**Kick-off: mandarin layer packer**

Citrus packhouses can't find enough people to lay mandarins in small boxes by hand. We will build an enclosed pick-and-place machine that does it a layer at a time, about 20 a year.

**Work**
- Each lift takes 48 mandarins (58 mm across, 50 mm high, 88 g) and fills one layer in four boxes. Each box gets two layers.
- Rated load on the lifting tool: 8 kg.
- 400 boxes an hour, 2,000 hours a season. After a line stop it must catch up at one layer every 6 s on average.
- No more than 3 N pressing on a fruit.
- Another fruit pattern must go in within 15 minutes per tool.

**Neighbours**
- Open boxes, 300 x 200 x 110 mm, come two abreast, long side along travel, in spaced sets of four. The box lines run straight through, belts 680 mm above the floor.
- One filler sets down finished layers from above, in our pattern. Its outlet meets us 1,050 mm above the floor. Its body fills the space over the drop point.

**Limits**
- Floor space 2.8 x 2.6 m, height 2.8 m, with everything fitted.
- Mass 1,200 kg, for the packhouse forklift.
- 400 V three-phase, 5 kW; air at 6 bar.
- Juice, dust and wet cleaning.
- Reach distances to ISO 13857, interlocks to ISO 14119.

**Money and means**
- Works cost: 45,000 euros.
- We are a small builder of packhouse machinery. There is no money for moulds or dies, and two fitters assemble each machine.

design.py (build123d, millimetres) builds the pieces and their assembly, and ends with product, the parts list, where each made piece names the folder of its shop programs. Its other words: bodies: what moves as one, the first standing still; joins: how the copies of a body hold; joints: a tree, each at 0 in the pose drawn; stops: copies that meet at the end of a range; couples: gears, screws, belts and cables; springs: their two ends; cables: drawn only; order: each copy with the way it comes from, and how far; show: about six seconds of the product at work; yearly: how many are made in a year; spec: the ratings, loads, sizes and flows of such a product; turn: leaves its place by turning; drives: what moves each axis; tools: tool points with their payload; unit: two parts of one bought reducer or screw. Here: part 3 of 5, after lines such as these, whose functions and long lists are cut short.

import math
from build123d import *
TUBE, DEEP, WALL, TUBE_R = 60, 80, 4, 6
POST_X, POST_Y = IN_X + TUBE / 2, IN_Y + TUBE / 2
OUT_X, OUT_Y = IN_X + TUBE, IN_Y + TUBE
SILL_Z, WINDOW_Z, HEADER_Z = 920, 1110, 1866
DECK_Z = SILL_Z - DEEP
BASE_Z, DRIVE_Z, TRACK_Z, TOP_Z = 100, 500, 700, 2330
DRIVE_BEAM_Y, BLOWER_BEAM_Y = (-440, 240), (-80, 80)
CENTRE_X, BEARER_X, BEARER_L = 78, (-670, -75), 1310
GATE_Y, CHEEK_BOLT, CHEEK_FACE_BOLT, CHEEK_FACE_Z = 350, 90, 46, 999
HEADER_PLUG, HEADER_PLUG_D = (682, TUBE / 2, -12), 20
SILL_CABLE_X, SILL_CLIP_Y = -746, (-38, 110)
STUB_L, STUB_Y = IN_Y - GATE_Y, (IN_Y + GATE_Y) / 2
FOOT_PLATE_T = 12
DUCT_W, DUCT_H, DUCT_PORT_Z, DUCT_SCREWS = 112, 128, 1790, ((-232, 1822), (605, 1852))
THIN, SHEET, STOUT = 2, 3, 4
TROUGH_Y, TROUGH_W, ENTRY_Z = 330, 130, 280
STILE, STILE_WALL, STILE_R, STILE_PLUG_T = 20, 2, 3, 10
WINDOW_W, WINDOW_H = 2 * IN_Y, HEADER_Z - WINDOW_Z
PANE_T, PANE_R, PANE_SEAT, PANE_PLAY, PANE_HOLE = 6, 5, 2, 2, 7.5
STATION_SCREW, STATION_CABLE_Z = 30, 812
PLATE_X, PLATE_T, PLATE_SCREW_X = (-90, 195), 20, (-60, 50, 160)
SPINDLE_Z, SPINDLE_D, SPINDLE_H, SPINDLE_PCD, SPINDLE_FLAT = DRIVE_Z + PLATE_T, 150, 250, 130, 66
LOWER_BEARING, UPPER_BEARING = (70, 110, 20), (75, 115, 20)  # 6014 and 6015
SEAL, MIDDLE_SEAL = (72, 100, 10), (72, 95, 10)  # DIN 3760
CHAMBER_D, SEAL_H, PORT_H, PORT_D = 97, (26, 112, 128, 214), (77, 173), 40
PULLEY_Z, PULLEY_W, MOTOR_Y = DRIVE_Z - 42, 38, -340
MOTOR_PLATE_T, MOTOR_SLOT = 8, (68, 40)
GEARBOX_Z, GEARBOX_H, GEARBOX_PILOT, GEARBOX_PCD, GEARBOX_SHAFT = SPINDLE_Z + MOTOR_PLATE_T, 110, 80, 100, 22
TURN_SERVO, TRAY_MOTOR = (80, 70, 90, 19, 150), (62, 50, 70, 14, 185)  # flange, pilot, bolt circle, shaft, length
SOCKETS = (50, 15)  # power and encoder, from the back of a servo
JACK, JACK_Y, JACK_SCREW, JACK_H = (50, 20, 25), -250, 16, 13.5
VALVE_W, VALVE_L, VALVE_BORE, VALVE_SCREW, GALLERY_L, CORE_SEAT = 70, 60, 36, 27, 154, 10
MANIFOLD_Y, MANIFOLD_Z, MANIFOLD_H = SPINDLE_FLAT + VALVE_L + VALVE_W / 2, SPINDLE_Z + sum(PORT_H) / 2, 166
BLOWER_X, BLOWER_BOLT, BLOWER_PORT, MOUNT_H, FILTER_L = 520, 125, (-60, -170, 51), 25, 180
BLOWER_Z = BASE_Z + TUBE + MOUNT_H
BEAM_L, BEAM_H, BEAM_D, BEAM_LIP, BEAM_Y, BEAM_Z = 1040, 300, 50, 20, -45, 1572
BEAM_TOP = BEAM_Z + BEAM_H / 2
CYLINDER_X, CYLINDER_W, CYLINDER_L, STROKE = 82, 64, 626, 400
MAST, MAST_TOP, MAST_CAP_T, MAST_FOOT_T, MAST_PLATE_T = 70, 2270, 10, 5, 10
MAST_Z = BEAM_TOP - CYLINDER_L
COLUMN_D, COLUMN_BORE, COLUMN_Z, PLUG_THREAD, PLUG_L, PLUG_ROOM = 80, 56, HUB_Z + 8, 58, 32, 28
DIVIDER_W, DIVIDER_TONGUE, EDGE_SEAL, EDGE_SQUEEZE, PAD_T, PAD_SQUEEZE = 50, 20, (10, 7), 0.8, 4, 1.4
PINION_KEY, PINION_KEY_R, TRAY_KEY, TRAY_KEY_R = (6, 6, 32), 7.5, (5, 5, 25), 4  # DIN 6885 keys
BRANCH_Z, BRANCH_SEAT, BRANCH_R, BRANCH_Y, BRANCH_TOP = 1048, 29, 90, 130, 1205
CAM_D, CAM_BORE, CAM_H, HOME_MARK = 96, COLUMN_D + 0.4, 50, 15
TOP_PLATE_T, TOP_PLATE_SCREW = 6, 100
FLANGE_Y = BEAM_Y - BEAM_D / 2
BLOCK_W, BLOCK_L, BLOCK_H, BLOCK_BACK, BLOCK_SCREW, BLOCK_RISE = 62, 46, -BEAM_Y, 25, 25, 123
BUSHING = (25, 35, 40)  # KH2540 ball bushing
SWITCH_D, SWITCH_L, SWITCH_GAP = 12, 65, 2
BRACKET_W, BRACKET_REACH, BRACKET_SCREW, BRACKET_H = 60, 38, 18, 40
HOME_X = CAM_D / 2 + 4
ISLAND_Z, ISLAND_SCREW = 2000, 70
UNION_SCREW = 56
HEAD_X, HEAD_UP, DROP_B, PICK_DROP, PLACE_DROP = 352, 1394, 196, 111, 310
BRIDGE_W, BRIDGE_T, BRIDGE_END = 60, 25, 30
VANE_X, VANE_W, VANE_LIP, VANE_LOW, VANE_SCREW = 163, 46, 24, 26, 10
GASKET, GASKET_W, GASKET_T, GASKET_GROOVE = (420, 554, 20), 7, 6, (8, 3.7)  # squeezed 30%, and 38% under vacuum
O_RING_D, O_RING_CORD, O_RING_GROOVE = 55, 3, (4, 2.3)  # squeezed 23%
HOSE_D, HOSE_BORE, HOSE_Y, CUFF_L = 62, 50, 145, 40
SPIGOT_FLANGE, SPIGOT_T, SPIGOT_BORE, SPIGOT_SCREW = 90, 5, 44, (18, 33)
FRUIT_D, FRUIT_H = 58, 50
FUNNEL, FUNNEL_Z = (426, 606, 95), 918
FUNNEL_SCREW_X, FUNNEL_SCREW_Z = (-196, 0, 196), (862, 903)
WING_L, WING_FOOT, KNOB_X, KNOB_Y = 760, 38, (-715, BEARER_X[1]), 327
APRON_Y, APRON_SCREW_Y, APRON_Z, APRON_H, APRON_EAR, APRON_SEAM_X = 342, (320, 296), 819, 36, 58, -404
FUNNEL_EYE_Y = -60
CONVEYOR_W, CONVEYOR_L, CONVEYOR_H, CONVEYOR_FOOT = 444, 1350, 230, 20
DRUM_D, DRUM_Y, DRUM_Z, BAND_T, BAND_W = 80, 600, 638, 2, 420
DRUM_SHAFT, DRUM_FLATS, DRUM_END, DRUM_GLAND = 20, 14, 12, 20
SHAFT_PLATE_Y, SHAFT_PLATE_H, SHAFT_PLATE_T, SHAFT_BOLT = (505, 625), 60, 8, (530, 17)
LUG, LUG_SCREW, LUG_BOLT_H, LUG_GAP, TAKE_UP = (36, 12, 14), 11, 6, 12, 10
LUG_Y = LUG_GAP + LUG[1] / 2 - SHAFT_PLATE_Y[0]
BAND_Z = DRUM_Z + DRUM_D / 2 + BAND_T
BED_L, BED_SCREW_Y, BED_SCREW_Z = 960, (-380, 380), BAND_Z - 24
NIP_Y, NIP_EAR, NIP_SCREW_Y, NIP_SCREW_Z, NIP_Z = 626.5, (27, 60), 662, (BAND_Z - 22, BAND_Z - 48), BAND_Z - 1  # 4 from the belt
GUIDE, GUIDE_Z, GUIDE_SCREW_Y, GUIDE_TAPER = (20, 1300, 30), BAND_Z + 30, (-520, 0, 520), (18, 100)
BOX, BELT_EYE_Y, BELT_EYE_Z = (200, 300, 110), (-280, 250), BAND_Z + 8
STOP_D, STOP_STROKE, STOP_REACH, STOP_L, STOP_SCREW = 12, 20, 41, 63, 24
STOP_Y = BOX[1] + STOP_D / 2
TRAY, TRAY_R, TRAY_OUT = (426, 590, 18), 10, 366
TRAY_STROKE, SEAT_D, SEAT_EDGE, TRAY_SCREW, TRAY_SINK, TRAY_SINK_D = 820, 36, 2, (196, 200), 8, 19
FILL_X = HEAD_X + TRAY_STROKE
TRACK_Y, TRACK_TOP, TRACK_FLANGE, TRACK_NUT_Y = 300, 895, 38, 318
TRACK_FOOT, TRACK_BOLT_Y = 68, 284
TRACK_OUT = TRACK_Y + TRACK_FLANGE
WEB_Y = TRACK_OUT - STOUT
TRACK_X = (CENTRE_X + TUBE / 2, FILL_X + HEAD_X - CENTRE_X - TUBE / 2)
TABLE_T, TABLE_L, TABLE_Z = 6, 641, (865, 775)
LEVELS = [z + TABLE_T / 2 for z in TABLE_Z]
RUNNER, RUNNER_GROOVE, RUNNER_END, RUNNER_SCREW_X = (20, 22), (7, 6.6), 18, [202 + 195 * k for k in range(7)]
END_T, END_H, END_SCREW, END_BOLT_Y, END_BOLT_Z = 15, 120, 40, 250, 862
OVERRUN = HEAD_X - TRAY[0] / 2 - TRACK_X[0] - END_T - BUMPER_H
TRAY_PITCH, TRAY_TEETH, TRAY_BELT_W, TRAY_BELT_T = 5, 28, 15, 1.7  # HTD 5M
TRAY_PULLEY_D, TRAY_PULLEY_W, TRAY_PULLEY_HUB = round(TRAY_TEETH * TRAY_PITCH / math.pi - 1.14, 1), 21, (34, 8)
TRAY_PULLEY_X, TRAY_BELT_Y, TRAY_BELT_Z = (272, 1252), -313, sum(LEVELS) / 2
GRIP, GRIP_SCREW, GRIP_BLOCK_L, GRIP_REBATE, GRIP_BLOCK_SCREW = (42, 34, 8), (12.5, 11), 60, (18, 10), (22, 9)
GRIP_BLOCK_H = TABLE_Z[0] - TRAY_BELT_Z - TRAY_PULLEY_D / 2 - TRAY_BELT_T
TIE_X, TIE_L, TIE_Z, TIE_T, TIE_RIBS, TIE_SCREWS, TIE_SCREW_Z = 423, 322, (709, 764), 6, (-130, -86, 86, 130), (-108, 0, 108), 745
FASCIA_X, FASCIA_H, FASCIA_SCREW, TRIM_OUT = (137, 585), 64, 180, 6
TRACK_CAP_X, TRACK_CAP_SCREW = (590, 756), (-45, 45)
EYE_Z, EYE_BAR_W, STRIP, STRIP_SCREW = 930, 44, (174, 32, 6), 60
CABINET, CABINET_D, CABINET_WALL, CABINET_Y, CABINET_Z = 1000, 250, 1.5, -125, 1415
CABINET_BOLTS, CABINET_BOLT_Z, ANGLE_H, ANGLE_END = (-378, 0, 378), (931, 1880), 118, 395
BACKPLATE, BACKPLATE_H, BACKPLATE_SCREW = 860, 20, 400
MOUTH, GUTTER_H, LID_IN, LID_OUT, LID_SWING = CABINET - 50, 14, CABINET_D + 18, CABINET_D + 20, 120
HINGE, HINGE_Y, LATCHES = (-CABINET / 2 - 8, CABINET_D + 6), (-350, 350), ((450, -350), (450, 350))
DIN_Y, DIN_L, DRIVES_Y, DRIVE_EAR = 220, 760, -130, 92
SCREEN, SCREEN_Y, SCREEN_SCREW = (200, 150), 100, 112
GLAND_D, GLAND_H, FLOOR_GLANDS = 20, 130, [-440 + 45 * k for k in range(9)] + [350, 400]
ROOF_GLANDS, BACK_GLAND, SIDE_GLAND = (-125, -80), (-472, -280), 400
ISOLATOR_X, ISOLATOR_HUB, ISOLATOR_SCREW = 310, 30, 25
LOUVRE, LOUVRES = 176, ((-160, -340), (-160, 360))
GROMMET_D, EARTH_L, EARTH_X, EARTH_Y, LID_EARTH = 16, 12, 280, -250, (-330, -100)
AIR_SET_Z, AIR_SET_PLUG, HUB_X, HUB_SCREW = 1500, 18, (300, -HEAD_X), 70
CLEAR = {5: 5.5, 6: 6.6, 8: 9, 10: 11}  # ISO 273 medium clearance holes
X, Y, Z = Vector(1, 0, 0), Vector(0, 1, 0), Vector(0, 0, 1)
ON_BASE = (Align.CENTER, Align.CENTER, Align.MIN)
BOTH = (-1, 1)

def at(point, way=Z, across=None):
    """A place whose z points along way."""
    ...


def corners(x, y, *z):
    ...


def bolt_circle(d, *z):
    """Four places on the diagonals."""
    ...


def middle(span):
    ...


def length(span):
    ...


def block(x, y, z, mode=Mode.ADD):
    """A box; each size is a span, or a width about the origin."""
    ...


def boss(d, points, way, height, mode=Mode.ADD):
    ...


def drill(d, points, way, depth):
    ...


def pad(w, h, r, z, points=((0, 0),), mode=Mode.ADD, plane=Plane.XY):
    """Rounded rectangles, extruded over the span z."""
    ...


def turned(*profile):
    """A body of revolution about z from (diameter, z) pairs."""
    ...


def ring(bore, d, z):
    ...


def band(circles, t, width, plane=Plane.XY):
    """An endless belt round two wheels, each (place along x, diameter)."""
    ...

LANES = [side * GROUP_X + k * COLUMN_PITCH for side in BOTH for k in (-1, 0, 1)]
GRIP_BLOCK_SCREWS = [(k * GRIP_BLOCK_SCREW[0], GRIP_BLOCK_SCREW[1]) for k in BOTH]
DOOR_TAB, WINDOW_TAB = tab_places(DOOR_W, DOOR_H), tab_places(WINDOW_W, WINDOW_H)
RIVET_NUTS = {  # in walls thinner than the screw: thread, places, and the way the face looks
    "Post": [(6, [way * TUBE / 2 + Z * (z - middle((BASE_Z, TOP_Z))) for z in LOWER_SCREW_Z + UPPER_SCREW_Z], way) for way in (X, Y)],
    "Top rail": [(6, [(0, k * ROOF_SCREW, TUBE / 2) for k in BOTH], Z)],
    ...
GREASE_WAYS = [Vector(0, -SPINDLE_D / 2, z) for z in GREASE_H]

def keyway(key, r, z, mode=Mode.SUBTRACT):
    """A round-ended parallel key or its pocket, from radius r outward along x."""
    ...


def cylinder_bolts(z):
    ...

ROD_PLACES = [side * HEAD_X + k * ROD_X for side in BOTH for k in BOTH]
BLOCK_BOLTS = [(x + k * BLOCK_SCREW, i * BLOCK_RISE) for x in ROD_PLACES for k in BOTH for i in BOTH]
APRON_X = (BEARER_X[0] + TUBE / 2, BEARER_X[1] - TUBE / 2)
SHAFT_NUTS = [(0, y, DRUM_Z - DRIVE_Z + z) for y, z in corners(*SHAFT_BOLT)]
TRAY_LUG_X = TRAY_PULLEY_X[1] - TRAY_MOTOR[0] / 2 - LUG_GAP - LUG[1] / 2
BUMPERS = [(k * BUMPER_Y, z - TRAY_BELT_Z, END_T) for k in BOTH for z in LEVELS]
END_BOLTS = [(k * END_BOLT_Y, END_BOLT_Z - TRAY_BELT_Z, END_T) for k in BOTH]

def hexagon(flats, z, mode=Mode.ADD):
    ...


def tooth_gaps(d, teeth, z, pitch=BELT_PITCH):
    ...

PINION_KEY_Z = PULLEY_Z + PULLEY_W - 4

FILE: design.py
def make_funnel_eye():
    with BuildPart() as eye:
        pad(40, 2 * STATION_SCREW + 16, 4, (0, 6))
        pad(36, 42, 3, (6, 46))
        boss(24, [(18, 0, 28)], X, 18)
        drill(CLEAR[6], [(0, k * STATION_SCREW, 0) for k in BOTH], Z, 6)
    return eye.part


def make_valve_island():
    with BuildPart() as island:
        pad(56, 2 * ISLAND_SCREW + 20, 4, (0, 10))
        block(56, 120, (10, 45))
        for y in (-45, -15, 15, 45):
            block(50, (y - 12, y + 12), (45, 75))
        drill(CLEAR[6], [(0, k * ISLAND_SCREW, 0) for k in BOTH], Z, 10)
    return island.part


UNION_RISE, UNION_EAR = TOP_Z - MAST_TOP - MAST_CAP_T, SHEET + MOUNT_H


def make_union_rotor():
    with BuildPart() as rotor:
        pad(60, 2 * UNION_SCREW + 20, 15, (0, 8))
        turned((0, 8), (56, 8), (56, UNION_RISE - 10.1), (30, UNION_RISE - 10.1), (30, UNION_RISE + 70), (0, UNION_RISE + 70))
        drill(CLEAR[6], [(0, k * UNION_SCREW, 0) for k in BOTH], Z, 8)
    return rotor.part


def make_union_stator():
    with BuildPart() as stator:
        pad(2 * UNION_SCREW + 30, 76, 15, (UNION_EAR, UNION_EAR + 8))
        boss(70, [(0, 0, -10)], Z, 95)
        drill(30.1, [(0, 0, -10)], Z, 80.1)
        drill(CLEAR[8], [(k * UNION_SCREW, 0, UNION_EAR) for k in BOTH], Z, 8)
    return stator.part


def make_idler_shaft():
    half, tip = CONVEYOR_W / 2, CONVEYOR_W / 2 + DRUM_END
    with BuildPart() as shaft:
        turned((0, -tip), (DRUM_SHAFT, -tip), (DRUM_SHAFT, 30 - half), (40, 30 - half), (40, half - 30), (DRUM_SHAFT, half - 30), (DRUM_SHAFT, tip), (0, tip))
        for end, k in corners(1, 1):
            block(2 * DRUM_SHAFT, (k * DRUM_FLATS / 2, k * DRUM_SHAFT), (end * half, end * tip), Mode.SUBTRACT)
    return shaft.part


def make_drum_shaft():  # one end is hollow, and the lead leaves it by a gland
    plain = make_idler_shaft()
    with BuildPart() as shaft:
        add(plain)
        boss(DRUM_FLATS - 1, [(0, 0, CONVEYOR_W / 2 + DRUM_END)], Z, DRUM_GLAND)
    return shaft.part


def make_drum_shell():
    half, room = BAND_W / 2 + 5.5, CONVEYOR_W / 2 - 29.9
    with BuildPart() as shell:
        turned((20.1, -half), (DRUM_D, -half), (DRUM_D, half), (20.1, half), (20.1, room), (DRUM_D - 6, room), (DRUM_D - 6, -room), (20.1, -room))
        for span in ((-half, 5 - half), (half - 5, half)):  # collars that track the belt
            ring(DRUM_D - 2, DRUM_D + 12, span)
    return shell.part


def make_box_stop():  # a spring holds the pin out, and the solenoid draws it back
    with BuildPart() as case:
        pad(2 * STOP_SCREW + 18, 34, 4, (0, SHEET))
        boss(32, [(0, 0, 0)], Z, STOP_L)
        drill(STOP_D + 0.1, [(0, 0, 0)], Z, STOP_L - 6)
        drill(20.1, [(0, 0, 10)], Z, STOP_L - 16)
        drill(CLEAR[6], [(k * STOP_SCREW, 0, 0) for k in BOTH], Z, SHEET)
    return case.part


def make_box_stop_pin():
    back = STOP_L - 6 - STOP_STROKE
    with BuildPart() as pin:
        turned((0, -STOP_REACH), (STOP_D - 2, -STOP_REACH), (STOP_D, 1 - STOP_REACH), (STOP_D, 10), (20, 10), (20, back), (0, back))
    return pin.part


def make_box_belt():  # endless, and slipped over the collars with the idler slid in
    with BuildPart() as belt:
        band([(-DRUM_Y, DRUM_D), (DRUM_Y, DRUM_D)], BAND_T, BAND_W, Plane.YZ)
    return belt.part


PULLEY_GAP = WEB_Y + TRAY_BELT_Y - TRAY_PULLEY_W / 2


def make_tray_gearmotor():  # the shaft points to -z
    flange, pilot, circle, _, long = TRAY_MOTOR
    with BuildPart() as case:
        pad(flange, flange, 4, (0, 14))
        boss(flange - 4, [(0, 0, 14)], Z, 56)
        pad(flange, flange, 10, (70, long))
        boss(pilot, [(0, 0, 0)], -Z, 3)
        boss(18, [(0, flange / 2, long - z) for z in SOCKETS], Y, 16)  # keyed sockets
        drill(20.1, [(0, 0, -3)], Z, 43.1)
        drill(40.1, [(0, 0, 19.9)], Z, 20.2)
        drill(5, bolt_circle(circle, 0), Z, 12)
    return case.part


def make_tray_gearmotor_shaft():  # with its key
    shoulder, tip = TRAY_PULLEY_HUB[1] - PULLEY_GAP - STOUT, -PULLEY_GAP - STOUT - TRAY_PULLEY_W
    with BuildPart() as shaft:
        turned((0, tip), (TRAY_MOTOR[3] - 1, tip), (TRAY_MOTOR[3], tip + 0.5), (TRAY_MOTOR[3], shoulder), (20, shoulder), (20, 20), (40, 20), (40, 40), (0, 40))
        keyway(TRAY_KEY, TRAY_KEY_R, shoulder - 1 - TRAY_KEY[2] / 2, Mode.ADD)
    return shaft.part


def toothed_pulley(bore):
    flange, teeth = TRAY_PULLEY_D + 6, (2, TRAY_PULLEY_W - 2)
    turned((bore, 0), (flange, 0), (flange, teeth[0]), (TRAY_PULLEY_D, teeth[0]), (TRAY_PULLEY_D, teeth[1]), (flange, teeth[1]), (flange, TRAY_PULLEY_W),
           (bore, TRAY_PULLEY_W))
    tooth_gaps(TRAY_PULLEY_D, TRAY_TEETH, teeth, TRAY_PITCH)


def make_tray_pulley():
    hub, long = TRAY_PULLEY_HUB
    with BuildPart() as pulley:
        toothed_pulley(TRAY_MOTOR[3])
        ring(TRAY_MOTOR[3], hub, (-long, 0))
        block((0, TRAY_KEY_R + TRAY_KEY[1] + 0.3), TRAY_KEY[0], (-long, TRAY_PULLEY_W), Mode.SUBTRACT)
        drill(4, [(0, 0, -long / 2)], X, hub)
    return pulley.part


def make_return_pulley():
    with BuildPart() as pulley:
        toothed_pulley(15.1)
    return pulley.part


def make_return_stud():
    low, top = PULLEY_GAP - 0.1, PULLEY_GAP + TRAY_PULLEY_W + 0.1
    with BuildPart() as stud:
        turned((0, 0), (28, 0), (28, low), (15, low), (15, top), (20, top), (20, top + 2), (0, top + 2))
        drill(8, [(0, 0, 0)], Z, 16)
    return stud.part


def make_tray_belt():
    with BuildPart() as belt:
        band([(0, TRAY_PULLEY_D), (length(TRAY_PULLEY_X), TRAY_PULLEY_D)], TRAY_BELT_T, TRAY_BELT_W, Plane.XZ)
    return belt.part


def make_belt_clamp():
    with BuildPart() as clamp:
        block(*GRIP[:2], (-GRIP[2], 0))
        block(GRIP[0], TRAY_BELT_W + 0.4, (-TRAY_BELT_T, 0), Mode.SUBTRACT)
        drill(CLEAR[5], corners(*GRIP_SCREW, 0), -Z, GRIP[2])
    return clamp.part


HUB_PORTS = [(x, y) for y in (14, -14) for x in (50, 30, 10, -10, -30, -50)]


def make_sensor_hub():
    with BuildPart() as hub:
        pad(2 * HUB_SCREW + 20, 48, 5, (0, 10))
        block(124, 48, (10, 26))
        boss(12, [(x, y, 26) for x, y in HUB_PORTS], Z, 14)  # M12 plugs
        drill(CLEAR[6], [(k * HUB_SCREW, 0, 0) for k in BOTH], Z, 10)
    return hub.part


def make_grommet():
    with BuildPart() as grommet:
        pad(TROUGH_W + 10, 40, 10, (0, THIN))
        pad(TROUGH_W + 18, 48, 14, (THIN, THIN + 3))
        pad(TROUGH_W + 11.4, 41.4, 10.7, (-3, 0))
        pad(TROUGH_W + 2, 32, 6, (-3, THIN + 3), mode=Mode.SUBTRACT)
    return grommet.part


CABINET_NUTS = [(x, CABINET_BOLT_Z[0] - CABINET_Z, 0) for x in CABINET_BOLTS]
CABINET_GLANDS = [((x, -CABINET / 2, GLAND_H), Y) for x in FLOOR_GLANDS] + [((x, CABINET / 2, GLAND_H), -Y) for x in ROOF_GLANDS]
CABINET_GLANDS += [((*BACK_GLAND, 0), Z), ((0, DUCT_PORT_Z - CABINET_Z, 0), Z), ((-CABINET / 2, SIDE_GLAND, GLAND_H), X)]
CABINET_EARTH = (BACKPLATE / 2 + 25, EARTH_Y, 0)
AIR_SET_NUTS = [(-CABINET / 2, AIR_SET_Z - CABINET_Z, GLAND_H + k * 40) for k in BOTH]
LID_SCREWS = [(x + k * dx, y, LID_IN) for x, y, dx in ((0, SCREEN_Y, SCREEN_SCREW), (ISOLATOR_X, DIN_Y, ISOLATOR_SCREW)) for k in BOTH]
LATCH_CAM = CABINET_D - CABINET_WALL


def knuckles(side):
    """The halves of both hinges: the enclosure's (-1) carry the door's (1)."""
    x, z = HINGE
    for y in HINGE_Y:
        boss(12, [(x, y, z)], Y * side, 30)
        block((x - 4, x + 6), (y, y + 30 * side), (z, z + 14 * side))
        block((x, -CABINET / 2), (y, y + 30 * side), (z + 8 * side, z + 14 * side))


def make_cabinet():
    inside = CABINET - 2 * CABINET_WALL
    with BuildPart() as cabinet:
        block(CABINET, CABINET, (0, CABINET_D))
        block(inside, inside, (CABINET_WALL, CABINET_D - CABINET_WALL), Mode.SUBTRACT)
        block(MOUTH + 2 * CABINET_WALL, MOUTH + 2 * CABINET_WALL, (CABINET_D, CABINET_D + GUTTER_H))
        block(MOUTH, MOUTH, (CABINET_D - 5, CABINET_D + GUTTER_H), Mode.SUBTRACT)
        knuckles(-1)
        for d, points, way, high in ((8, CABINET_NUTS, Z, 10), (6, AIR_SET_NUTS, X, 8)):  # weld nuts
            boss(2 * d, points, way, high)
            drill(d, points, way, high)
        boss(6, [CABINET_EARTH], Z, EARTH_L)  # its own earth stud
        boss(16, corners(BACKPLATE_SCREW, BACKPLATE_SCREW, 0), Z, BACKPLATE_H)
        drill(8, corners(BACKPLATE_SCREW, BACKPLATE_SCREW, BACKPLATE_H), -Z, 16)
        drill(CLEAR[8], [(x, CABINET_BOLT_Z[1] - CABINET_Z, 0) for x in CABINET_BOLTS], Z, CABINET_WALL)
        for point, way in CABINET_GLANDS:
            boss(GLAND_D + 8, [point], way, 6)
            drill(GLAND_D, [point], way, 6)
    return cabinet.part


def make_cabinet_door():  # comes with the enclosure, cut out to order
    with BuildPart() as door:
        block(CABINET, CABINET, (CABINET_D + 1, LID_OUT))
        block(CABINET - 2 * THIN, CABINET - 2 * THIN, (CABINET_D, LID_IN), Mode.SUBTRACT)
        knuckles(1)
        pad(SCREEN[0] + 1, SCREEN[1] + 1, 2, (LID_IN, LID_OUT), [(0, SCREEN_Y)], Mode.SUBTRACT)
        pad(LOUVRE, LOUVRE, 2, (LID_IN, LID_OUT), LOUVRES, Mode.SUBTRACT)
        drill(ISOLATOR_HUB + 1, [(ISOLATOR_X, DIN_Y, LID_IN)], Z, THIN)
        drill(CLEAR[5], LID_SCREWS, Z, THIN)
        boss(6, [(*LID_EARTH, LID_IN)], -Z, EARTH_L)  # its own earth stud
        boss(22, [(x, y, LID_OUT) for x, y in LATCHES], -Z, LID_OUT - LATCH_CAM - 0.1)
        drill(12.1, [(x, y, LID_OUT) for x, y in LATCHES], -Z, LID_OUT - LATCH_CAM)
    return door.part


def make_cabinet_seal():  # foamed into the door; the enclosure's gutter presses 2 into it
    with BuildPart() as seal:
        block(MOUTH + 12, MOUTH + 12, (LID_IN - GASKET_T, LID_IN))
        block(MOUTH - 9, MOUTH - 9, (LID_IN - GASKET_T, LID_IN), Mode.SUBTRACT)
    return seal.part


def make_cabinet_latch():  # quarter turn, for a square key; the origin is the face of its cam
    out = LID_OUT - LATCH_CAM + 0.1
    with BuildPart() as latch:
        turned((0, 0), (12, 0), (12, out), (24, out), (24, out + 4), (0, out + 4))
        block(8, 8, (out, out + 10))
        pad(45, 18, 4, (-4, 0), [(13.5, 0)])
        with BuildSketch(Plane.YZ.offset(8)):  # ramps that draw the door on to its seal
            Polygon((2, 0), (9, -2.5), (9, 0), align=None)
            mirror(about=Plane.YZ)
        extrude(amount=30, mode=Mode.SUBTRACT)
    return latch.part


def make_gland():  # M20 x 1.5
    with BuildPart() as gland:
        turned((0, -9), (GLAND_D, -9), (GLAND_D, 0), (23, 0), (23, 18), (17, 24), (0, 24))
        hexagon(24, (0, 5))
        Hole(6.5)
    return gland.part


def make_din_rail():  # EN 60715 TH35
    with BuildPart() as rail:
        block(DIN_L, 27, (0, 7.5))
        block(DIN_L, 35, (6.5, 7.5))
        block(DIN_L, 25, (1, 7.5), Mode.SUBTRACT)
        drill(CLEAR[5], [(k * (DIN_L / 2 - 10), 0, 0) for k in BOTH], Z, 1)
    return rail.part


MODULE_H, DRIVE_H = 90, 160


def make_module(wide, deep):  # clips on a TH35 rail
    with BuildPart() as module:
        block(wide, MODULE_H, (-4, deep - 20))
        block(wide, MODULE_H / 2, (deep - 20, deep))
        block(wide, 35, (-1, 0), Mode.SUBTRACT)
        block(wide, 34, (-4, -1), Mode.SUBTRACT)
    return module.part


def make_isolator():  # its square shaft reaches into the handle on the door
    switch = make_module(70, 80)
    with BuildPart() as isolator:
        add(switch)
        block(6, 6, (80, LID_IN - 6 - BACKPLATE_H - SHEET - 7.5))
    return isolator.part


def make_isolator_handle():  # it holds the door shut unless it stands at off
    with BuildPart() as handle:
        pad(66, 66, 5, (0, 14))
        boss(50, [(0, 0, 14)], Z, 8)
        pad(12, 46, 4, (22, 40))
        boss(ISOLATOR_HUB, [(0, 0, 0)], -Z, 20)
        block(7.5, 7.5, (-20, -4), Mode.SUBTRACT)
        drill(5, [(k * ISOLATOR_SCREW, 0, 0) for k in BOTH], Z, 12)
    return handle.part


def make_louvre():  # snaps into a square cut-out
    with BuildPart() as louvre:
        pad(LOUVRE + 28, LOUVRE + 28, 6, (0, 8))
        pad(LOUVRE - 0.4, LOUVRE - 0.4, 2, (-20, 0))
        block(LOUVRE + 1.2, 30, (-THIN - 3, -THIN))
        block(LOUVRE - 5, LOUVRE - 5, (-20, 5), Mode.SUBTRACT)
        pad(LOUVRE - 12, 8, 2, (5, 8), [(0, 12 * k) for k in range(-6, 7)], Mode.SUBTRACT)
    return louvre.part


def make_filter_fan():
    louvre = make_louvre()
    with BuildPart() as fan:
        add(louvre)
        pad(LOUVRE - 0.4, LOUVRE - 0.4, 2, (-60, -20))
        drill(LOUVRE - 16, [(0, 0, -20)], -Z, 40)
        boss(56, [(0, 0, -60)], Z, 36)
        block(LOUVRE - 8, 8, (-60, -56))
        block(8, LOUVRE - 8, (-60, -56))
    return fan.part


def make_drive(wide, deep):
    with BuildPart() as drive:
        block(wide, 2 * DRIVE_EAR + 16, (0, 5))
        block(wide, DRIVE_H, (5, deep))
        with Locations((0, 0, 30)):
            with GridLocations(8, 0, wide // 8, 1):
                Box(6, DRIVE_H, 50, mode=Mode.SUBTRACT)  # air ways of the heat sink
        drill(CLEAR[5], [(0, k * DRIVE_EAR, 0) for k in BOTH], Z, 5)
    return drive.part


def make_screen():
    with BuildPart() as screen:
        pad(2 * SCREEN_SCREW + 20, SCREEN[1] + 30, 6, (0, 14))
        pad(*SCREEN, 2, (-35, 0))
        pad(*SCREEN, 2, (13, 14), mode=Mode.SUBTRACT)
        drill(5, [(k * SCREEN_SCREW, 0, 0) for k in BOTH], Z, 12)
    return screen.part


def make_air_set():
    with BuildPart() as unit:
        pad(100, 40, 4, (0, 6))
        block(54, 54, (6, 66))
        boss(44, [(0, -27, 38)], -Y, 100)
        boss(34, [(0, 27, 44)], Y, 50)
        boss(42, [(0, 0, 66)], Z, 16)
        boss(14, [(k * AIR_SET_PLUG, 27, 15) for k in BOTH], Y, 25)  # plugs of the dump valve and the pressure switch
        drill(CLEAR[6], [(k * 40, 0, 0) for k in BOTH], Z, 6)
    return unit.part

FRUIT_SINK = FRUIT_H / 2 * math.sqrt(1 - ((SEAT_D + 2 * SEAT_EDGE) / FRUIT_D) ** 2)


def make_mandarin():
    with BuildPart() as fruit:
        with BuildSketch(Plane.XZ):
            Ellipse(FRUIT_D / 2, FRUIT_H / 2)
            split(bisect_by=Plane.YZ)
        revolve(axis=Axis.Z)
    return fruit.part


def make_box():
    with BuildPart() as box:
        Box(*BOX, align=ON_BASE)
        block(BOX[0] - 6, BOX[1] - 6, (3, BOX[2]), Mode.SUBTRACT)
    return box.part


# Where the copies stand. Every thread that turns, travels or shakes goes together with medium threadlocker.

PLACES, PLACE = {}, {}


def put(piece, *places):
    """Lists copies of a piece, and gives their names."""
    known = PLACES.setdefault(piece, [])
    names = [f"{piece}-{len(known) + k + 1}" for k in range(len(places))]
    known += places
    PLACE.update(zip(names, places))
    return names


def screws(piece, points, way, frame=Location()):
    """Copies whose heads look along way."""
    return put(piece, *[frame * at(p, way) for p in points])


def spot(frame, *point):
    return (frame * Pos(*point)).position


def axis(frame, way=Z):
    return Vector(*(round(v, 5) + 0 for v in spot(frame, *way) - frame.position))


def step(copies, way=Z, travel=150):
    return {"put": list(copies), "from": list(way), "travel": travel}


def driven(copies, travel=30):
    """Steps that bring copies in along their own z."""
    ways = {}
    for copy in copies:
        ways.setdefault(tuple(axis(PLACE[copy])), []).append(copy)
    return [step(same, way, travel) for way, same in ways.items()]


def group(name, first, *steps):
    return {"group": name, "steps": [{"put": list(first)}, *steps]}


JOINS, JOINTS, STOPS, SPRINGS, BODIES = [], [], [], [], {"frame": []}


def join(how, these, those):
    """Joins each of these to each of those."""
    JOINS.extend([a, b, how] for a in these for b in those)


def pair(how, these, those):
    JOINS.extend([a, b, how] for a, b in zip(these, those))


def rivet_nuts(hosts):
    """Sets the nuts of these copies; gives them and their steps."""
    nuts, steps = [], []
    for host in hosts:
        for d, points, out in RIVET_NUTS.get(host.rpartition("-")[0], ()):
            row = screws(f"Rivet nut M{d}", points, out, PLACE[host])
            join("crimp", row, [host])
            nuts, steps = nuts + row, steps + driven(row, 20)
    return nuts, steps


def weld_nuts(d, host, points, way):
    nuts = screws(f"Weld nut M{d}", points, way, PLACE[host])
    join("weld", nuts, [host])
    return nuts


def take_up(place, wall):
    """A lug on a sheet, and its bolt and lock nut, which push along the place's y; gives the steps."""
    lug, fixing = put("Tension lug", place), screws("Button screw M5x12", [(k * LUG_SCREW, 0, -wall) for k in BOTH], -Z, place)
    bolt = put("Bolt M6x40", place * at((0, LUG[1] / 2 + LUG_GAP - 40, LUG_BOLT_H), -Y, X))
    nut = put("Nut M6", place * at((0, -LUG[1] / 2, LUG_BOLT_H), -Y, X))
    return [*driven(lug), *driven(fixing, 90), group(bolt[0].lower(), bolt, step(nut, axis(place, Y), 45)), step([f"@{bolt[0].lower()}"], axis(place, -Y), 45)]


def joint(name, kind, on, body, copies, point, way, **more):
    BODIES[body] = copies
    JOINTS.append({"name": name, "type": kind, "on": on, "moves": body, "at": list(point), "axis": list(way), **more})


# Frame: MIG welded in a jig, then powder coated

post_places = [Pos(x * POST_X, y * POST_Y, 0) * Rot(0, 0, 90 * k) for k, (x, y) in enumerate(((1, 1), (-1, 1), (-1, -1), (1, -1)))]
posts = put("Post", *[p * Pos(0, 0, (BASE_Z + TOP_Z) / 2) for p in post_places])
left_posts, right_posts, front_posts, rear_posts = posts[1:3], posts[::3], posts[2:], posts[:2]
foot_plates = put("Foot plate", *[p * Pos(0, 0, BASE_Z - FOOT_PLATE_T) for p in post_places])
base_rails, crown_rails = (put("Long rail", *[Pos(0, k * POST_Y, z) for k in BOTH]) for z in (BASE_Z + TUBE / 2, TOP_Z - TUBE / 2))
base_sides, drive_sides = (put("Side rail", *[Pos(k * POST_X, 0, z) for k in BOTH]) for z in (BASE_Z + TUBE / 2, DRIVE_Z - TUBE / 2))
window_rail = put("Side rail", Pos(POST_X, 0, WINDOW_Z - TUBE / 2))
top_rails = put("Top rail", *[Pos(k * POST_X, 0, TOP_Z - TUBE / 2) for k in BOTH])
FACES = (Rot(0, 0, 0), Rot(0, 0, 180))
sills = put("Sill", *[face * Pos(0, -POST_Y, SILL_Z - DEEP / 2) for face in FACES])
headers = put("Header", *[face * Pos(0, -POST_Y, HEADER_Z + DEEP / 2) for face in FACES])
side_headers = put("Cabinet header", Pos(-POST_X, 0, HEADER_Z + DEEP / 2)) + put("Window header", Pos(POST_X, 0, HEADER_Z + DEEP / 2))
cabinet_sill = put("Cabinet sill", Pos(-POST_X, 0, DECK_Z - TUBE / 2))
track_beam = put("Track beam", Pos(POST_X, 0, TRACK_Z - TUBE / 2))
stubs = put("Sill stub", *[Pos(POST_X, k * STUB_Y, SILL_Z - DEEP / 2) for k in (1, -1)])
centre_beam = put("Centre beam", Pos(CENTRE_X, 0, SILL_Z - DEEP / 2))
bearers = put("Bearer", *[Pos(x, 0, DECK_Z - TUBE / 2) * face for x, face in zip(BEARER_X, FACES)])
drive_beams = put("Drive beam", *[Pos(0, y, DRIVE_Z - TUBE / 2) for y in DRIVE_BEAM_Y])
blower_beams = put("Blower beam", *[Pos(0, y, BASE_Z + TUBE / 2) for y in BLOWER_BEAM_Y])
duct = put("Duct", Pos(-OUT_X, 0, HEADER_Z))
cabinet_angle = put("Cabinet angle", Pos(-OUT_X, 0, DECK_Z))
trough = put("Cable trough", Pos(0, TROUGH_Y, BASE_Z + TUBE))
for front, rear in (base_rails, crown_rails, sills, headers):
    join("weld", [front], front_posts)
    join("weld", [rear], rear_posts)
for left, right in (base_sides, drive_sides, top_rails, side_headers, cabinet_sill + track_beam):
    join("weld", [left], left_posts)
    join("weld", [right], right_posts)
join("weld", window_rail, right_posts)
pair("weld", stubs + foot_plates, right_posts + posts)
join("weld", centre_beam + bearers, sills)
join("weld", drive_beams, drive_sides)
join("weld", blower_beams + trough, base_sides)
pair("weld", duct + cabinet_angle, side_headers[:1] + cabinet_sill)

TAB_FACE = STILE / 2 - PANE_SEAT - PANE_T
window = at((OUT_X - TUBE_R - STILE / 2, 0, (WINDOW_Z + HEADER_Z) / 2), X, Y)
window_stiles = put("Window stile", *[window * Pos(k * (WINDOW_W - STILE) / 2, 0, 0) for k in BOTH])
window_rails = put("Window rail", *[window * Pos(0, k * (WINDOW_H - STILE) / 2, 0) for k in BOTH])
TAB_TURNS = (180, 90, 270, 0)
window_tabs = put("Corner tab", *[window * Pos(p) * Rot(0, 0, turn) for p, turn in zip(corners(*WINDOW_TAB, TAB_FACE), TAB_TURNS)])
window_tabs += put("Middle tab", *[window * Pos(0, k * WINDOW_TAB[1], TAB_FACE) * Rot(0, 0, 90 * k) for k in BOTH])
join("weld", window_rails, window_stiles)
pair("weld", window_tabs, window_rails * 3)
pair("weld", window_rails, window_rail + side_headers[1:])

feet = put("Levelling foot", *post_places)
foot_nuts = put("Nut M20", *[p * Pos(0, 0, BASE_Z - FOOT_PLATE_T - 18) for p in post_places])
post_caps = put("Post cap", *[p * Pos(0, 0, TOP_Z) for p in post_places])
stub_caps = put("Stub cap", *[at((POST_X, k * GATE_Y, SILL_Z - DEEP / 2), Y * -k, X) for k in (1, -1)])
pair("press", post_caps + stub_caps, posts + stubs)
cheeks = put("Cheek", *[Pos(POST_X, k * STUB_Y, SILL_Z) for k in BOTH])
cheek_bolts = screws("Bolt M8x16", [(POST_X, i * STUB_Y + k * CHEEK_BOLT, SILL_Z + SHEET) for i in BOTH for k in BOTH], Z)
header_plugs = [p for header in headers for p in screws("Blanking plug", [HEADER_PLUG], Y, PLACE[header])]
pair("snap", header_plugs, headers)
duct_screws = screws("Truss screw M6x12", [(DUCT_W - OUT_X, y, z) for y, z in DUCT_SCREWS], X)  # the leads in the duct are tied to these
duct_nuts = screws("Nut M6", [(DUCT_W - OUT_X - THIN, y, z) for y, z in DUCT_SCREWS], -X)
sill_clips = put("Cable clip", *[Pos(SILL_CABLE_X, y, DECK_Z + SHEET) for y in SILL_CLIP_Y])
join("glue", sill_clips, cabinet_angle)
_, frame_nut_steps = rivet_nuts(list(PLACE))

ORDER = [
    {"put": posts}, step(foot_plates, -Z, 40), step(base_rails), step(base_sides), step(blower_beams + trough), step(drive_sides), step(drive_beams),
    step(cabinet_sill + track_beam), step(cabinet_angle), step(sills), step(bearers, -Z), step(centre_beam + stubs), step(window_rail), step(headers),
    step(side_headers), step(duct, -Z), step(crown_rails), step(top_rails),
    group("window", window_stiles, step(window_rails, X, 40), step(window_tabs, -X, 40)), step(["@window"], X, 60), *frame_nut_steps,
    group("feet", feet, step(foot_nuts, Z, 100)), step(["@feet"], -Z, 80), *driven(post_caps + stub_caps), step(cheeks, X, 80), *driven(cheek_bolts, 60),
    *driven(header_plugs + duct_screws, 15), *driven(duct_nuts, 15), step(sill_clips),
]

# Vacuum plant and box conveyor

mounts = screws("Rubber mount", corners(BLOWER_BOLT, BLOWER_BEAM_Y[1], -MOUNT_H), Z, Pos(BLOWER_X, 0, BLOWER_Z))
blower = put("Blower", Pos(BLOWER_X, 0, BLOWER_Z))
blower_bolts = screws("Bolt M8x16", corners(BLOWER_BOLT, BLOWER_BEAM_Y[1], 8), Z, PLACE[blower[0]])
air_filter = screws("Filter", [BLOWER_PORT], -Y, PLACE[blower[0]])

conveyor = Pos(-HEAD_X, 0, 0)
conveyor_sides = [c for piece, k in (("Left conveyor side", -1), ("Conveyor side", 1)) for c in put(piece, conveyor * Pos(k * CONVEYOR_W / 2, 0, DRIVE_Z))]
bed = put("Slider bed", conveyor * Pos(0, 0, BAND_Z - BAND_T))
nip_guards = put("Nip guard", *[conveyor * face * Pos(0, NIP_Y, NIP_Z) for face in FACES])
guides = put("Box guide", *[conveyor * at((k * (CONVEYOR_W - GUIDE[0]) / 2, 0, GUIDE_Z), Z * k, X * k) for k in BOTH])
drum_place, idler_place = (conveyor * at((0, k * DRUM_Y, DRUM_Z), X, Y) for k in (1, -1))
drum = put("Drum motor shaft", drum_place) + put("Drum motor shell", drum_place)
idler = put("Idler shaft", idler_place) + put("Idler shell", idler_place)
box_belt = put("Box belt", conveyor * Pos(0, 0, DRUM_Z))
# The belt slips under each lane's two boxes until they stand against the stop pin; an eye sees each box, and the belt runs on for a second to close them up
side_steps, fitting_steps, conveyor_bolts, belt_eyes, box_stops = [], [], [], {}, {}
for k, hand, sheet in zip(BOTH, ("left", "right"), conveyor_sides):
    outside, out = k * (CONVEYOR_W / 2 + SHEET), X * k
    side_steps.append(group(f"{hand} side", [sheet], *driven(weld_nuts(8, sheet, SHAFT_NUTS, -out)),
                            *take_up(conveyor * at((outside, LUG_Y, DRUM_Z), out, Z * k), SHEET)))
    plates = put("Shaft plate", *[conveyor * at((outside, i * DRUM_Y, DRUM_Z), out, Y * i) for i in BOTH])
    washers, bolts = (screws(piece, [(outside + k * (SHAFT_PLATE_T + rise), y, DRUM_Z + z) for y, z in corners(*SHAFT_BOLT)], out, conveyor)
                      for piece, rise in (("Washer M8", 0), ("Bolt M8x20", 2)))
    fixing = screws("Button screw M5x12", [(outside, y, BED_SCREW_Z) for y in BED_SCREW_Y] + [(outside, i * NIP_SCREW_Y, z) for i in BOTH for z in NIP_SCREW_Z],
                    out, conveyor)
    fixing += screws("Truss screw M6x16", [(outside, y, GUIDE_Z) for y in GUIDE_SCREW_Y], out, conveyor)
    stop_place = conveyor * at((outside, STOP_Y, GUIDE_Z), out, Y)
    box_stops[hand] = put("Box stop", stop_place) + put("Box stop pin", stop_place)
    fixing += screws("Truss screw M6x20", [(i * STOP_SCREW, 0, SHEET) for i in BOTH], Z, stop_place)
    joint(f"{hand} box stop", "slide", "frame", f"{hand} stop pin", box_stops[hand][1:], stop_place.position, out, range=[0, STOP_STROKE])
    belt_eyes[hand] = screws("Belt eye", [(k * (CONVEYOR_W / 2 - 5), y, BELT_EYE_Z) for y in BELT_EYE_Y], -out, conveyor)
    eye_nuts = screws("Sensor nut", [(outside, y, BELT_EYE_Z) for y in BELT_EYE_Y], out, conveyor)
    fitting_steps += [step(plates, out, 40), step(box_stops[hand], out, 50), *driven(washers), *driven(fixing + bolts), step(belt_eyes[hand], out, 20),
                      step(eye_nuts, out, 70)]
    conveyor_bolts += screws("Bolt M8x16", [(k * (CONVEYOR_W / 2 + CONVEYOR_FOOT), y, DRIVE_Z + SHEET) for y in DRIVE_BEAM_Y], Z, conveyor)
joint("box feed", "hinge", "frame", "drum", drum[1:], drum_place.position, -X)
joint("idler", "hinge", "frame", "idler", idler[1:], idler_place.position, -X)

ORDER += [
    group("conveyor", bed, *rivet_nuts(bed)[1], side_steps[1], step(["@right side"], X), step(drum, -X), step(idler, -X),
          {"put": box_belt, "in_place": "threaded"}, side_steps[0], step(["@left side"], -X),
          *[s for guard in nip_guards for s in (group(guard.lower(), [guard], *rivet_nuts([guard])[1]), step([f"@{guard.lower()}"]))],
          step(guides), *fitting_steps),
    step(["@conveyor"], -Y, 1400), *driven(conveyor_bolts),
]

# Spindle and turn drive

spindle = Pos(0, 0, SPINDLE_Z)
drive_plate = put("Drive plate", Pos(0, 0, DRIVE_Z))
housing = put("Spindle housing", spindle)
housing_screws = screws("Countersunk screw M8x35", bolt_circle(SPINDLE_PCD, DRIVE_Z), -Z)
plate_screws = screws("Screw M8x35", [(x, y, SPINDLE_Z) for x in PLATE_SCREW_X for y in DRIVE_BEAM_Y], Z)
seals = [s for piece, z, way in (("Middle seal", SEAL_H[1] + SEAL[2], -Z), ("Middle seal", SEAL_H[2], Z),
                                 ("Lip seal", SEAL_H[0] + SEAL[2], -Z), ("Lip seal", SEAL_H[3], Z))
         for s in screws(piece, [(0, 0, z)], way, spindle)]  # a lip faces each side that can be at the higher pressure, and a shoulder backs each seal
grease_nipples = screws("Grease nipple", GREASE_WAYS, -Y, spindle)  # food grade grease, to all four lips
lower_bearing = put("Lower bearing outer", spindle) + put("Lower bearing inner", spindle)
upper_place = spindle * Pos(0, 0, SPINDLE_H - UPPER_BEARING[2])
upper_bearing = put("Upper bearing outer", upper_place) + put("Upper bearing inner", upper_place)
join("press", seals + lower_bearing[:1] + upper_bearing[:1], housing)

valves = put("Vacuum valve", *[spindle * Pos(0, SPINDLE_FLAT, z) for z in PORT_H])
manifold = put("Manifold", Pos(0, MANIFOLD_Y, MANIFOLD_Z))
core_plug = put("Core plug", Pos(0, MANIFOLD_Y, MANIFOLD_Z + MANIFOLD_H / 2 - CORE_SEAT))
join("press", core_plug, manifold)
valve_screws = screws("Screw M6x140", [(k * VALVE_SCREW, MANIFOLD_Y + VALVE_W / 2, z) for z in PORT_H for k in BOTH], Y, spindle)


def hose_end(place, on, clips=1):
    """A cuff and its clips on a spigot; gives the copies and their steps."""
    cuff, rings = put("Hose cuff", place), put("Hose clip", *[place * Pos(0, 0, CUFF_L * (k + 0.5) / clips) * Rot(0, 0, -15) for k in range(clips)])
    join("press", cuff, on)
    join("clamp", rings, cuff)
    return cuff + rings, driven(cuff, 50) + driven(rings, 40)


def spigot(place):
    o_ring, flange = put("O ring", place * Pos(0, 0, -O_RING_GROOVE[1] / 2)), put("Spigot", place)
    fixing = screws("Screw M5x16", corners(*SPIGOT_SCREW, SPIGOT_T), Z, place)
    end, steps = hose_end(place * Pos(0, 0, SPIGOT_T), flange)
    return o_ring + flange + fixing + end, driven(o_ring) + driven(flange) + driven(fixing, 60) + steps


_, outlet_steps = spigot(at((VALVE_W / 2, MANIFOLD_Y, MANIFOLD_Z), X, Y))
_, filter_steps = hose_end(PLACE[air_filter[0]] * Pos(0, 0, FILTER_L - CUFF_L), air_filter)

motor = Pos(0, MOTOR_Y, 0)
motor_plate = put("Motor plate", motor * spindle)
motor_washers = screws("Washer M8", corners(*MOTOR_SLOT, GEARBOX_Z), Z, motor)
motor_screws = screws("Screw M8x25", corners(*MOTOR_SLOT, GEARBOX_Z + 2), Z, motor)
gearbox_place, servo_place = motor * Pos(0, 0, GEARBOX_Z), motor * Pos(0, 0, GEARBOX_Z + GEARBOX_H) * Rot(0, 0, -45)
gearbox = put("Gearbox", gearbox_place) + put("Gearbox output", gearbox_place) + put("Gearbox input", servo_place)
gearbox_screws = screws("Screw M6x18", bolt_circle(GEARBOX_PCD, 10), Z, gearbox_place)
turn_servo = put("Turn servo", servo_place) + put("Turn servo rotor", servo_place)
turn_servo_screws = screws("Screw M6x18", bolt_circle(TURN_SERVO[2], 8), Z, servo_place)
join("clamp", gearbox[2:], turn_servo[1:])
pinion = put("Pinion", motor * Pos(0, 0, PULLEY_Z))
pinion_key = put("Pinion key", motor * Pos(PINION_KEY_R, 0, PINION_KEY_Z))
pinion_screw = screws("Set screw", [(PINION_KEY_R + PINION_KEY[1] + 8, 0, PULLEY_Z + PULLEY_W + 6)], X, motor)
jack = put("Jack block", Pos(0, JACK_Y, SPINDLE_Z))
jack_screws = screws("Screw M6x35", [(k * JACK_SCREW, 0, JACK[2]) for k in BOTH], Z, PLACE[jack[0]])
jack_bolt = screws("Bolt M8x70", [(0, 45 + 70, SPINDLE_Z + JACK_H)], Y, motor)
jack_nut = screws("Nut M8", [(0, JACK[1] / 2, JACK_H)], Y, PLACE[jack[0]])
timing_belt = put("Timing belt", Pos(0, 0, PULLEY_Z + PULLEY_W / 2) * Rot(0, 0, -90))

ORDER += [
    group("spindle", housing, *driven(seals[:2], 130), *driven(seals[2:], 40), step(lower_bearing, -Z, 40), step(upper_bearing, Z, 40),
          *driven(grease_nipples),
          step(drive_plate, -Z), *driven(housing_screws, 50),
          group("valves", manifold, step(core_plug, Z, 30), *outlet_steps, step(valves, -Y)), step(["@valves"], Y), *driven(valve_screws, 150),
          group("gearmotor", motor_plate, step(gearbox, Z, 80), *driven(gearbox_screws, 130), step(pinion_key, X, 20), step(pinion, -Z, 60),
                *driven(pinion_screw),
                step(turn_servo, Z, 50), *driven(turn_servo_screws, 170)),
          step(["@gearmotor"], Z, 100), step(motor_washers + jack), *driven(motor_screws + jack_screws, 50),
          group("jack", jack_bolt, step(jack_nut, -Y, 70)), step(["@jack"], Y, 70)),
    {"put": ["@spindle"], "path": [[350, 0, 0], [0, 0, 1950]]}, *driven(plate_screws, 50),
    *driven(mounts), step(blower), *driven(blower_bolts + air_filter), *filter_steps,
]

# Tray track
# Each head has its own tray. They ride on the two runs of one belt, so that one comes in full while the other goes out to be filled, on the level below or above

track_sides = put("Front track side", Pos(TRACK_X[0], -WEB_Y, TRACK_Z)) + put("Rear track side", Pos(TRACK_X[0], WEB_Y, TRACK_Z))
runners = [put("Runner", *[at((TRACK_X[0], k * WEB_Y, z), Z * k, X) for z in LEVELS]) for k in BOTH]
runner_screws = [screws("Truss screw M6x16", [(x, k * TRACK_OUT, z) for x in RUNNER_SCREW_X for z in LEVELS], Y * k) for k in BOTH]
end_places = [at((x, 0, TRAY_BELT_Z), X * k, Y * k) for x, k in zip(TRACK_X, (1, -1))]
track_ends, bumpers = put("Track end", *end_places), [screws("Bumper", BUMPERS, Z, p) for p in end_places]
end_screws = [s for p in end_places for k in BOTH for s in screws("Screw M6x16", [(k * TRACK_OUT, i * END_SCREW, END_T / 2) for i in BOTH], X * k, p)]

return_place = at((TRAY_PULLEY_X[0], -WEB_Y, TRAY_BELT_Z), Y, Z)
return_pulley = put("Return stud", return_place) + put("Return pulley", return_place * Pos(0, 0, PULLEY_GAP))
return_bolt = screws("Bolt M8x16", [(0, 0, -STOUT)], -Z, return_place)
tray_motor_place = at((TRAY_PULLEY_X[1], -TRACK_OUT, TRAY_BELT_Z), -Y, Z)
tray_motor = put("Tray gearmotor", tray_motor_place) + put("Tray gearmotor shaft", at(tray_motor_place.position, -Y, X))
tray_motor_screws = screws("Button screw M5x12", bolt_circle(TRAY_MOTOR[2], -STOUT), -Z, tray_motor_place)
tray_pulley = put("Tray pulley", at((TRAY_PULLEY_X[1], PULLEY_GAP - WEB_Y, TRAY_BELT_Z), Y, X))
tray_pulley_screw = screws("Pulley set screw", [(TRAY_KEY_R + TRAY_KEY[1] + 8, 0, -TRAY_PULLEY_HUB[1] / 2)], X, PLACE[tray_pulley[0]])
tray_belt = put("Tray belt", Pos(TRAY_PULLEY_X[0], TRAY_BELT_Y, TRAY_BELT_Z))
tray_take_up = take_up(at((TRAY_LUG_X, -TRACK_OUT, TRAY_BELT_Z), -Y, -Z), STOUT)

shuttle = Pos(HEAD_X + TRAY_OUT, 0, 0)
TRAY_TOP = TABLE_Z[0] + TABLE_T + TRAY[2]
belt_clamps, table_steps, clamp_steps = [], [], []
for name, feed, x, z, face, up in zip("AB", ("tray feed", "lower tray"), (HEAD_X + TRAY_OUT, FILL_X - TRAY_OUT), LEVELS, FACES, (1, -1)):
    deck, top = at((x, 0, z - up * TABLE_T / 2), Z * up, X * up), Pos(x, 0, z + TABLE_T / 2) * face  # the lower table lies upside down
    table, tray, pin = put("Table", deck), put("Tray", top), put("Key pin", top * Pos(TRAY_SCREW[0], 0, -TABLE_T))
    join("press", pin, table)
    washers = screws("Washer M6", corners(*TRAY_SCREW, TRAY[2] - TRAY_SINK), Z, top)
    fixing = screws("Screw M6x18", corners(*TRAY_SCREW, TRAY[2] - TRAY_SINK + 1.6), Z, top)
    grip = deck * Pos(0, TRAY_BELT_Y, 0)
    belt_block, clamp = put("Belt block", grip), put("Belt clamp", grip * Pos(0, 0, -GRIP_BLOCK_H))
    fixing += screws("Button screw M6x16", [(*p, TABLE_T) for p in GRIP_BLOCK_SCREWS], Z, grip)
    clamp_screws = screws("Screw M5x16", corners(*GRIP_SCREW, -GRIP_BLOCK_H - GRIP[2]), -Z, grip)
    joint(feed, "slide", "frame", f"tray {name}", table + tray + pin + washers + fixing + belt_block + clamp + clamp_screws, (x, 0, z), X,
          range=[HEAD_X - OVERRUN - x, FILL_X + OVERRUN - x])
    STOPS += [{"joint": feed, "at": end, "between": table + [row[LEVELS.index(z)]]} for row, end in zip(bumpers, JOINTS[-1]["range"])]
    belt_clamps += clamp
    table_steps += [group(f"table {name}", table, *driven(pin), step(tray), step(washers), step(belt_block, Z * -up), *driven(fixing)),
                    step([f"@table {name}"], X, 1000)]
    clamp_steps += [{"put": some, "path": [[0, 0, -up * free], [0, 80, 0], [TRAY_STROKE, 0, 0]]} for some, free in ((clamp, 10), (clamp_screws, 18))]
joint("tray pulley", "hinge", "frame", "tray pulley", tray_motor[1:] + tray_pulley + tray_pulley_screw, tray_motor_place.position, Y)
joint("return pulley", "hinge", "frame", "return pulley", return_pulley[1:], PLACE[return_pulley[1]].position, Y)

tie_plates = put("Tie plate", *[Pos(TIE_X, 0, middle(TIE_Z)) * face * Pos(0, WEB_Y, 0) for face in FACES])
tie_ribs = put("Tie rib", *[Pos(TIE_X + x, 0, TIE_Z[0]) for x in TIE_RIBS])
join("weld", tie_ribs, tie_plates)
tie_screws = [s for k in BOTH for s in screws("Screw M8x20", [(TIE_X + x, k * (WEB_Y - TIE_T), TIE_SCREW_Z) for x in TIE_SCREWS], Y * -k)]
track_bolts = screws("Screw M8x30", END_BOLTS, Z, end_places[0]) + screws("Bolt M8x20", [(POST_X, k * TRACK_BOLT_Y, TRACK_Z + STOUT) for k in BOTH], Z)
fascia = put("Fascia", Pos(middle(FASCIA_X), -TRACK_Y, TRACK_TOP))
track_caps = put("Track cap", *[Pos(middle(TRACK_CAP_X), 0, TRACK_TOP) * face * Pos(0, -TRACK_Y, 0) for face in FACES])
trim_points = [(middle(FASCIA_X) + k * FASCIA_SCREW, -TRACK_NUT_Y) for k in BOTH] + [(middle(TRACK_CAP_X) + x, k * TRACK_NUT_Y)
                                                                                     for x in TRACK_CAP_SCREW for k in BOTH]
trim_screws = screws("Button screw M6x16", [(x, y, TRACK_TOP + THIN) for x, y in trim_points], Z)
eye_bar, strip = put("Eye bar", Pos(HEAD_X, TRACK_Y, TRACK_TOP)), put("Rubbing strip", Pos(HEAD_X, TRACK_Y, TRACK_TOP + SHEET))
trim_screws += screws("Truss screw M6x20", [(HEAD_X + k * STRIP_SCREW, TRACK_NUT_Y, TRACK_TOP + SHEET + STRIP[2]) for k in BOTH], Z)
lane_eyes = screws("Lane eye", [(HEAD_X + x, TRACK_Y + 12, EYE_Z) for x in LANES], -Y)  # each sees its lane's fruit go up with the head
tray_switch = screws("Proximity switch", [(HEAD_X, TABLE_L / 2 + SWITCH_GAP, LEVELS[0])], -Y)
tray_switch_nut = screws("Sensor nut", [(HEAD_X, TRACK_OUT, LEVELS[0])], Y)
lane_nuts = screws("Sensor nut", [(HEAD_X + x, TRACK_Y + EYE_BAR_W, EYE_Z) for x in LANES], Y)

ORDER += [
    group("track", tie_plates, step(tie_ribs),
          *[s for k, name in enumerate(("front side", "rear side"))
            for s in (group(name, [track_sides[k]], *rivet_nuts([track_sides[k]])[1], step(runners[k], Y * -BOTH[k], 80), *driven(runner_screws[k])),
                      step([f"@{name}"], Y * BOTH[k]))],
          *driven(tie_screws, 90), *table_steps, step(return_pulley, Y, 40), *driven(return_bolt), step(tray_motor, -Y, 50), *driven(tray_motor_screws, 90),
          step(tray_pulley, Y, 90), *driven(tray_pulley_screw, 10), *tray_take_up, {"put": tray_belt, "in_place": "threaded"}, *clamp_steps,
          *[s for k, name in enumerate(("inner end", "outer end"))
            for s in (group(name, [track_ends[k]], *driven(bumpers[k])), step([f"@{name}"], X * BOTH[k], 40))],
          *driven(end_screws)),
    step(["@track"], X, 700), *driven(track_bolts), step(fascia + eye_bar, Z, 80), step(track_caps, Z, 80), step(strip), *driven(trim_screws),
    *driven(lane_eyes, 80), *driven(lane_nuts, 40), step(tray_switch, Y, 90), *driven(tray_switch_nut, 90),
]

# Funnel

aprons = [a for piece, x in zip(("Short apron", "Apron"), APRON_X)
          for a in put(piece, *[Pos(middle(APRON_X), 0, APRON_Z) * face * Pos(x - middle(APRON_X), -APRON_Y, 0) for face in FACES])]
apron_screws = [s for x, k in zip(APRON_X, (1, -1))
                for s in screws("Button screw M6x16", [(x + k * THIN, i * y, APRON_Z) for y in APRON_SCREW_Y for i in BOTH], X * k)]
funnel = put("Funnel", conveyor * Pos(0, 0, FUNNEL_Z))
wing_places = [conveyor * face * Pos(0, -FUNNEL[1] / 2, DECK_Z) for face in FACES]
wings = put("Funnel wing", *wing_places)
wing_washers, wing_screws = ([s for p in wing_places for s in screws(piece, [(x, -out, z - DECK_Z) for x in FUNNEL_SCREW_X for z in FUNNEL_SCREW_Z], -Y, p)]
                             for piece, out in (("Washer M6", SHEET), ("Truss screw M6x20", SHEET + 1.6)))
funnel_knobs = screws("Star knob", [(x, k * KNOB_Y, DECK_Z + SHEET) for x in KNOB_X for k in BOTH], Z)
funnel_eye = put("Funnel eye", Pos(BEARER_X[0], FUNNEL_EYE_Y, DECK_Z))
funnel_eye_screws = screws("Screw M6x18", [(0, k * STATION_SCREW, 6) for k in BOTH], Z, PLACE[funnel_eye[0]])
hub_places = [at((x, DRIVE_BEAM_Y[1] + TUBE / 2, DRIVE_Z - TUBE / 2), Y, -X) for x in HUB_X]
hubs, hub_screws = put("Sensor hub", *hub_places), [s for p in hub_places for s in screws("Screw M6x25", [(k * HUB_SCREW, 0, 10) for k in BOTH], Z, p)]

ORDER += [
    step(aprons + funnel_eye), *driven(hubs), *driven(apron_screws + hub_screws), *driven(funnel_eye_screws, 120),
    group("funnel", funnel, step(wings), *driven(wing_washers), *driven(wing_screws)), step(["@funnel"]), *driven(funnel_knobs, 140),
]

# Carriage: a weldment, fitted out on the bench

column, divider = put("Column", Pos(0, 0, COLUMN_Z)), put("Divider", Pos(0, 0, COLUMN_Z + PLUG_ROOM))
branches = put("Branch bend", *[face * Pos(0, BRANCH_SEAT, BRANCH_Z) for face in FACES])
mast_foot, mast = put("Mast foot", Pos(0, 0, MAST_Z - MAST_FOOT_T)), put("Mast", Pos(0, 0, (MAST_Z + MAST_TOP) / 2))
mast_plate, mast_cap = put("Mast plate", Pos(0, -MAST / 2, BEAM_Z)), put("Mast cap", Pos(0, 0, MAST_TOP))
beam = put("Beam", Pos(0, BEAM_Y, BEAM_Z))
beam_ends = put("Beam end", *[at((k * (BEAM_L / 2 - STOUT), FLANGE_Y, BEAM_Z), X * k, Y) for k in BOTH])
join("weld", branches + mast_foot, column)
join("weld", mast_foot + mast_plate + mast_cap, mast)
join("weld", mast_plate + beam_ends, beam)
join("glue", lower_bearing[1:] + upper_bearing[1:], column)  # slide fits in a retaining compound that lets go for service, so no force passes the balls
edge_seals = put("Edge seal", *[PLACE[divider[0]] * face for face in FACES])
divider_pad = put("Divider pad", Pos(0, 0, MAST_Z - MAST_FOOT_T - PAD_T))
join("glue", edge_seals + divider_pad, divider)
carriage_nuts, carriage_nut_steps = rivet_nuts(mast + beam)

block_places = [Pos(x, 0, BEAM_Z + k * BLOCK_RISE) for x in ROD_PLACES for k in BOTH]
blocks, bushings = put("Bush block", *block_places), put("Ball bushing", *[p * Pos(0, 0, -BUSHING[2] / 2) for p in block_places])
pair("press", bushings, blocks)
block_bolts = screws("Bolt M6x16", [(x, BEAM_Y - STOUT, BEAM_Z + z) for x, z in BLOCK_BOLTS], -Y)
SIDES = {"A": 1, "B": -1}
cylinders = put("Cylinder", *[Pos(k * CYLINDER_X, 0, BEAM_TOP) for k in SIDES.values()])
ties = put("Cable tie", *[Pos(k * CYLINDER_X, 0, BEAM_Z - 12) for k in SIDES.values()])
pair("tie", ties, cylinders)
top_plate = put("Top plate", Pos(0, 0, BEAM_TOP))
foot_screws = screws("Screw M8x18", cylinder_bolts(MAST_Z - MAST_FOOT_T), -Z)
top_screws = screws("Screw M8x18", cylinder_bolts(BEAM_TOP + TOP_PLATE_T), Z)
top_screws += screws("Bolt M8x20", [(k * TOP_PLATE_SCREW, FLANGE_Y, BEAM_TOP + TOP_PLATE_T) for k in BOTH], Z)


def switch_on_bracket(place, reach):
    """A proximity switch whose face stands reach before the bracket; gives the copies and their steps."""
    bracket = put("Switch bracket", place)
    fixing = screws("Button screw M6x16", [(BRACKET_REACH, k * BRACKET_SCREW, SHEET) for k in BOTH], Z, place)
    switch = screws("Proximity switch", [(-reach, 0, BRACKET_H)], -X, place)
    x, way = (0, -X) if reach > SWITCH_L / 2 else (SHEET, X)
    nut = screws("Sensor nut", [(x, 0, BRACKET_H)], way, place)
    return switch + bracket + fixing + nut, [step(bracket, Z, 60), *driven(fixing), step(switch, axis(place, X), 80), *driven(nut, 70)]


top_switches, top_switch_steps = {}, []
for name, k in SIDES.items():
    place = Pos(k * VANE_X, FLANGE_Y + BRACKET_REACH, BEAM_TOP) * Rot(0, 0, -90)
    top_switches[name], steps = switch_on_bracket(place, BRIDGE_W / 2 - SWITCH_GAP - FLANGE_Y - BRACKET_REACH)
    top_switch_steps += steps
home_switch, home_steps = switch_on_bracket(Pos(HOME_X, 0, SILL_Z), HOME_X - CAM_D / 2 - SWITCH_GAP)

island_place = at((0, MAST / 2, ISLAND_Z), Y, -X)
island, island_screws = put("Valve island", island_place), screws("Screw M6x25", [(0, k * ISLAND_SCREW, 10) for k in BOTH], Z, island_place)
cam_ring = put("Cam ring", Pos(0, 0, SILL_Z + BRACKET_H))
cam_screw = screws("Set screw", [(0, COLUMN_D / 2 + 8, SILL_Z + BRACKET_H)], Y)
branch_ends, branch_steps = [], []
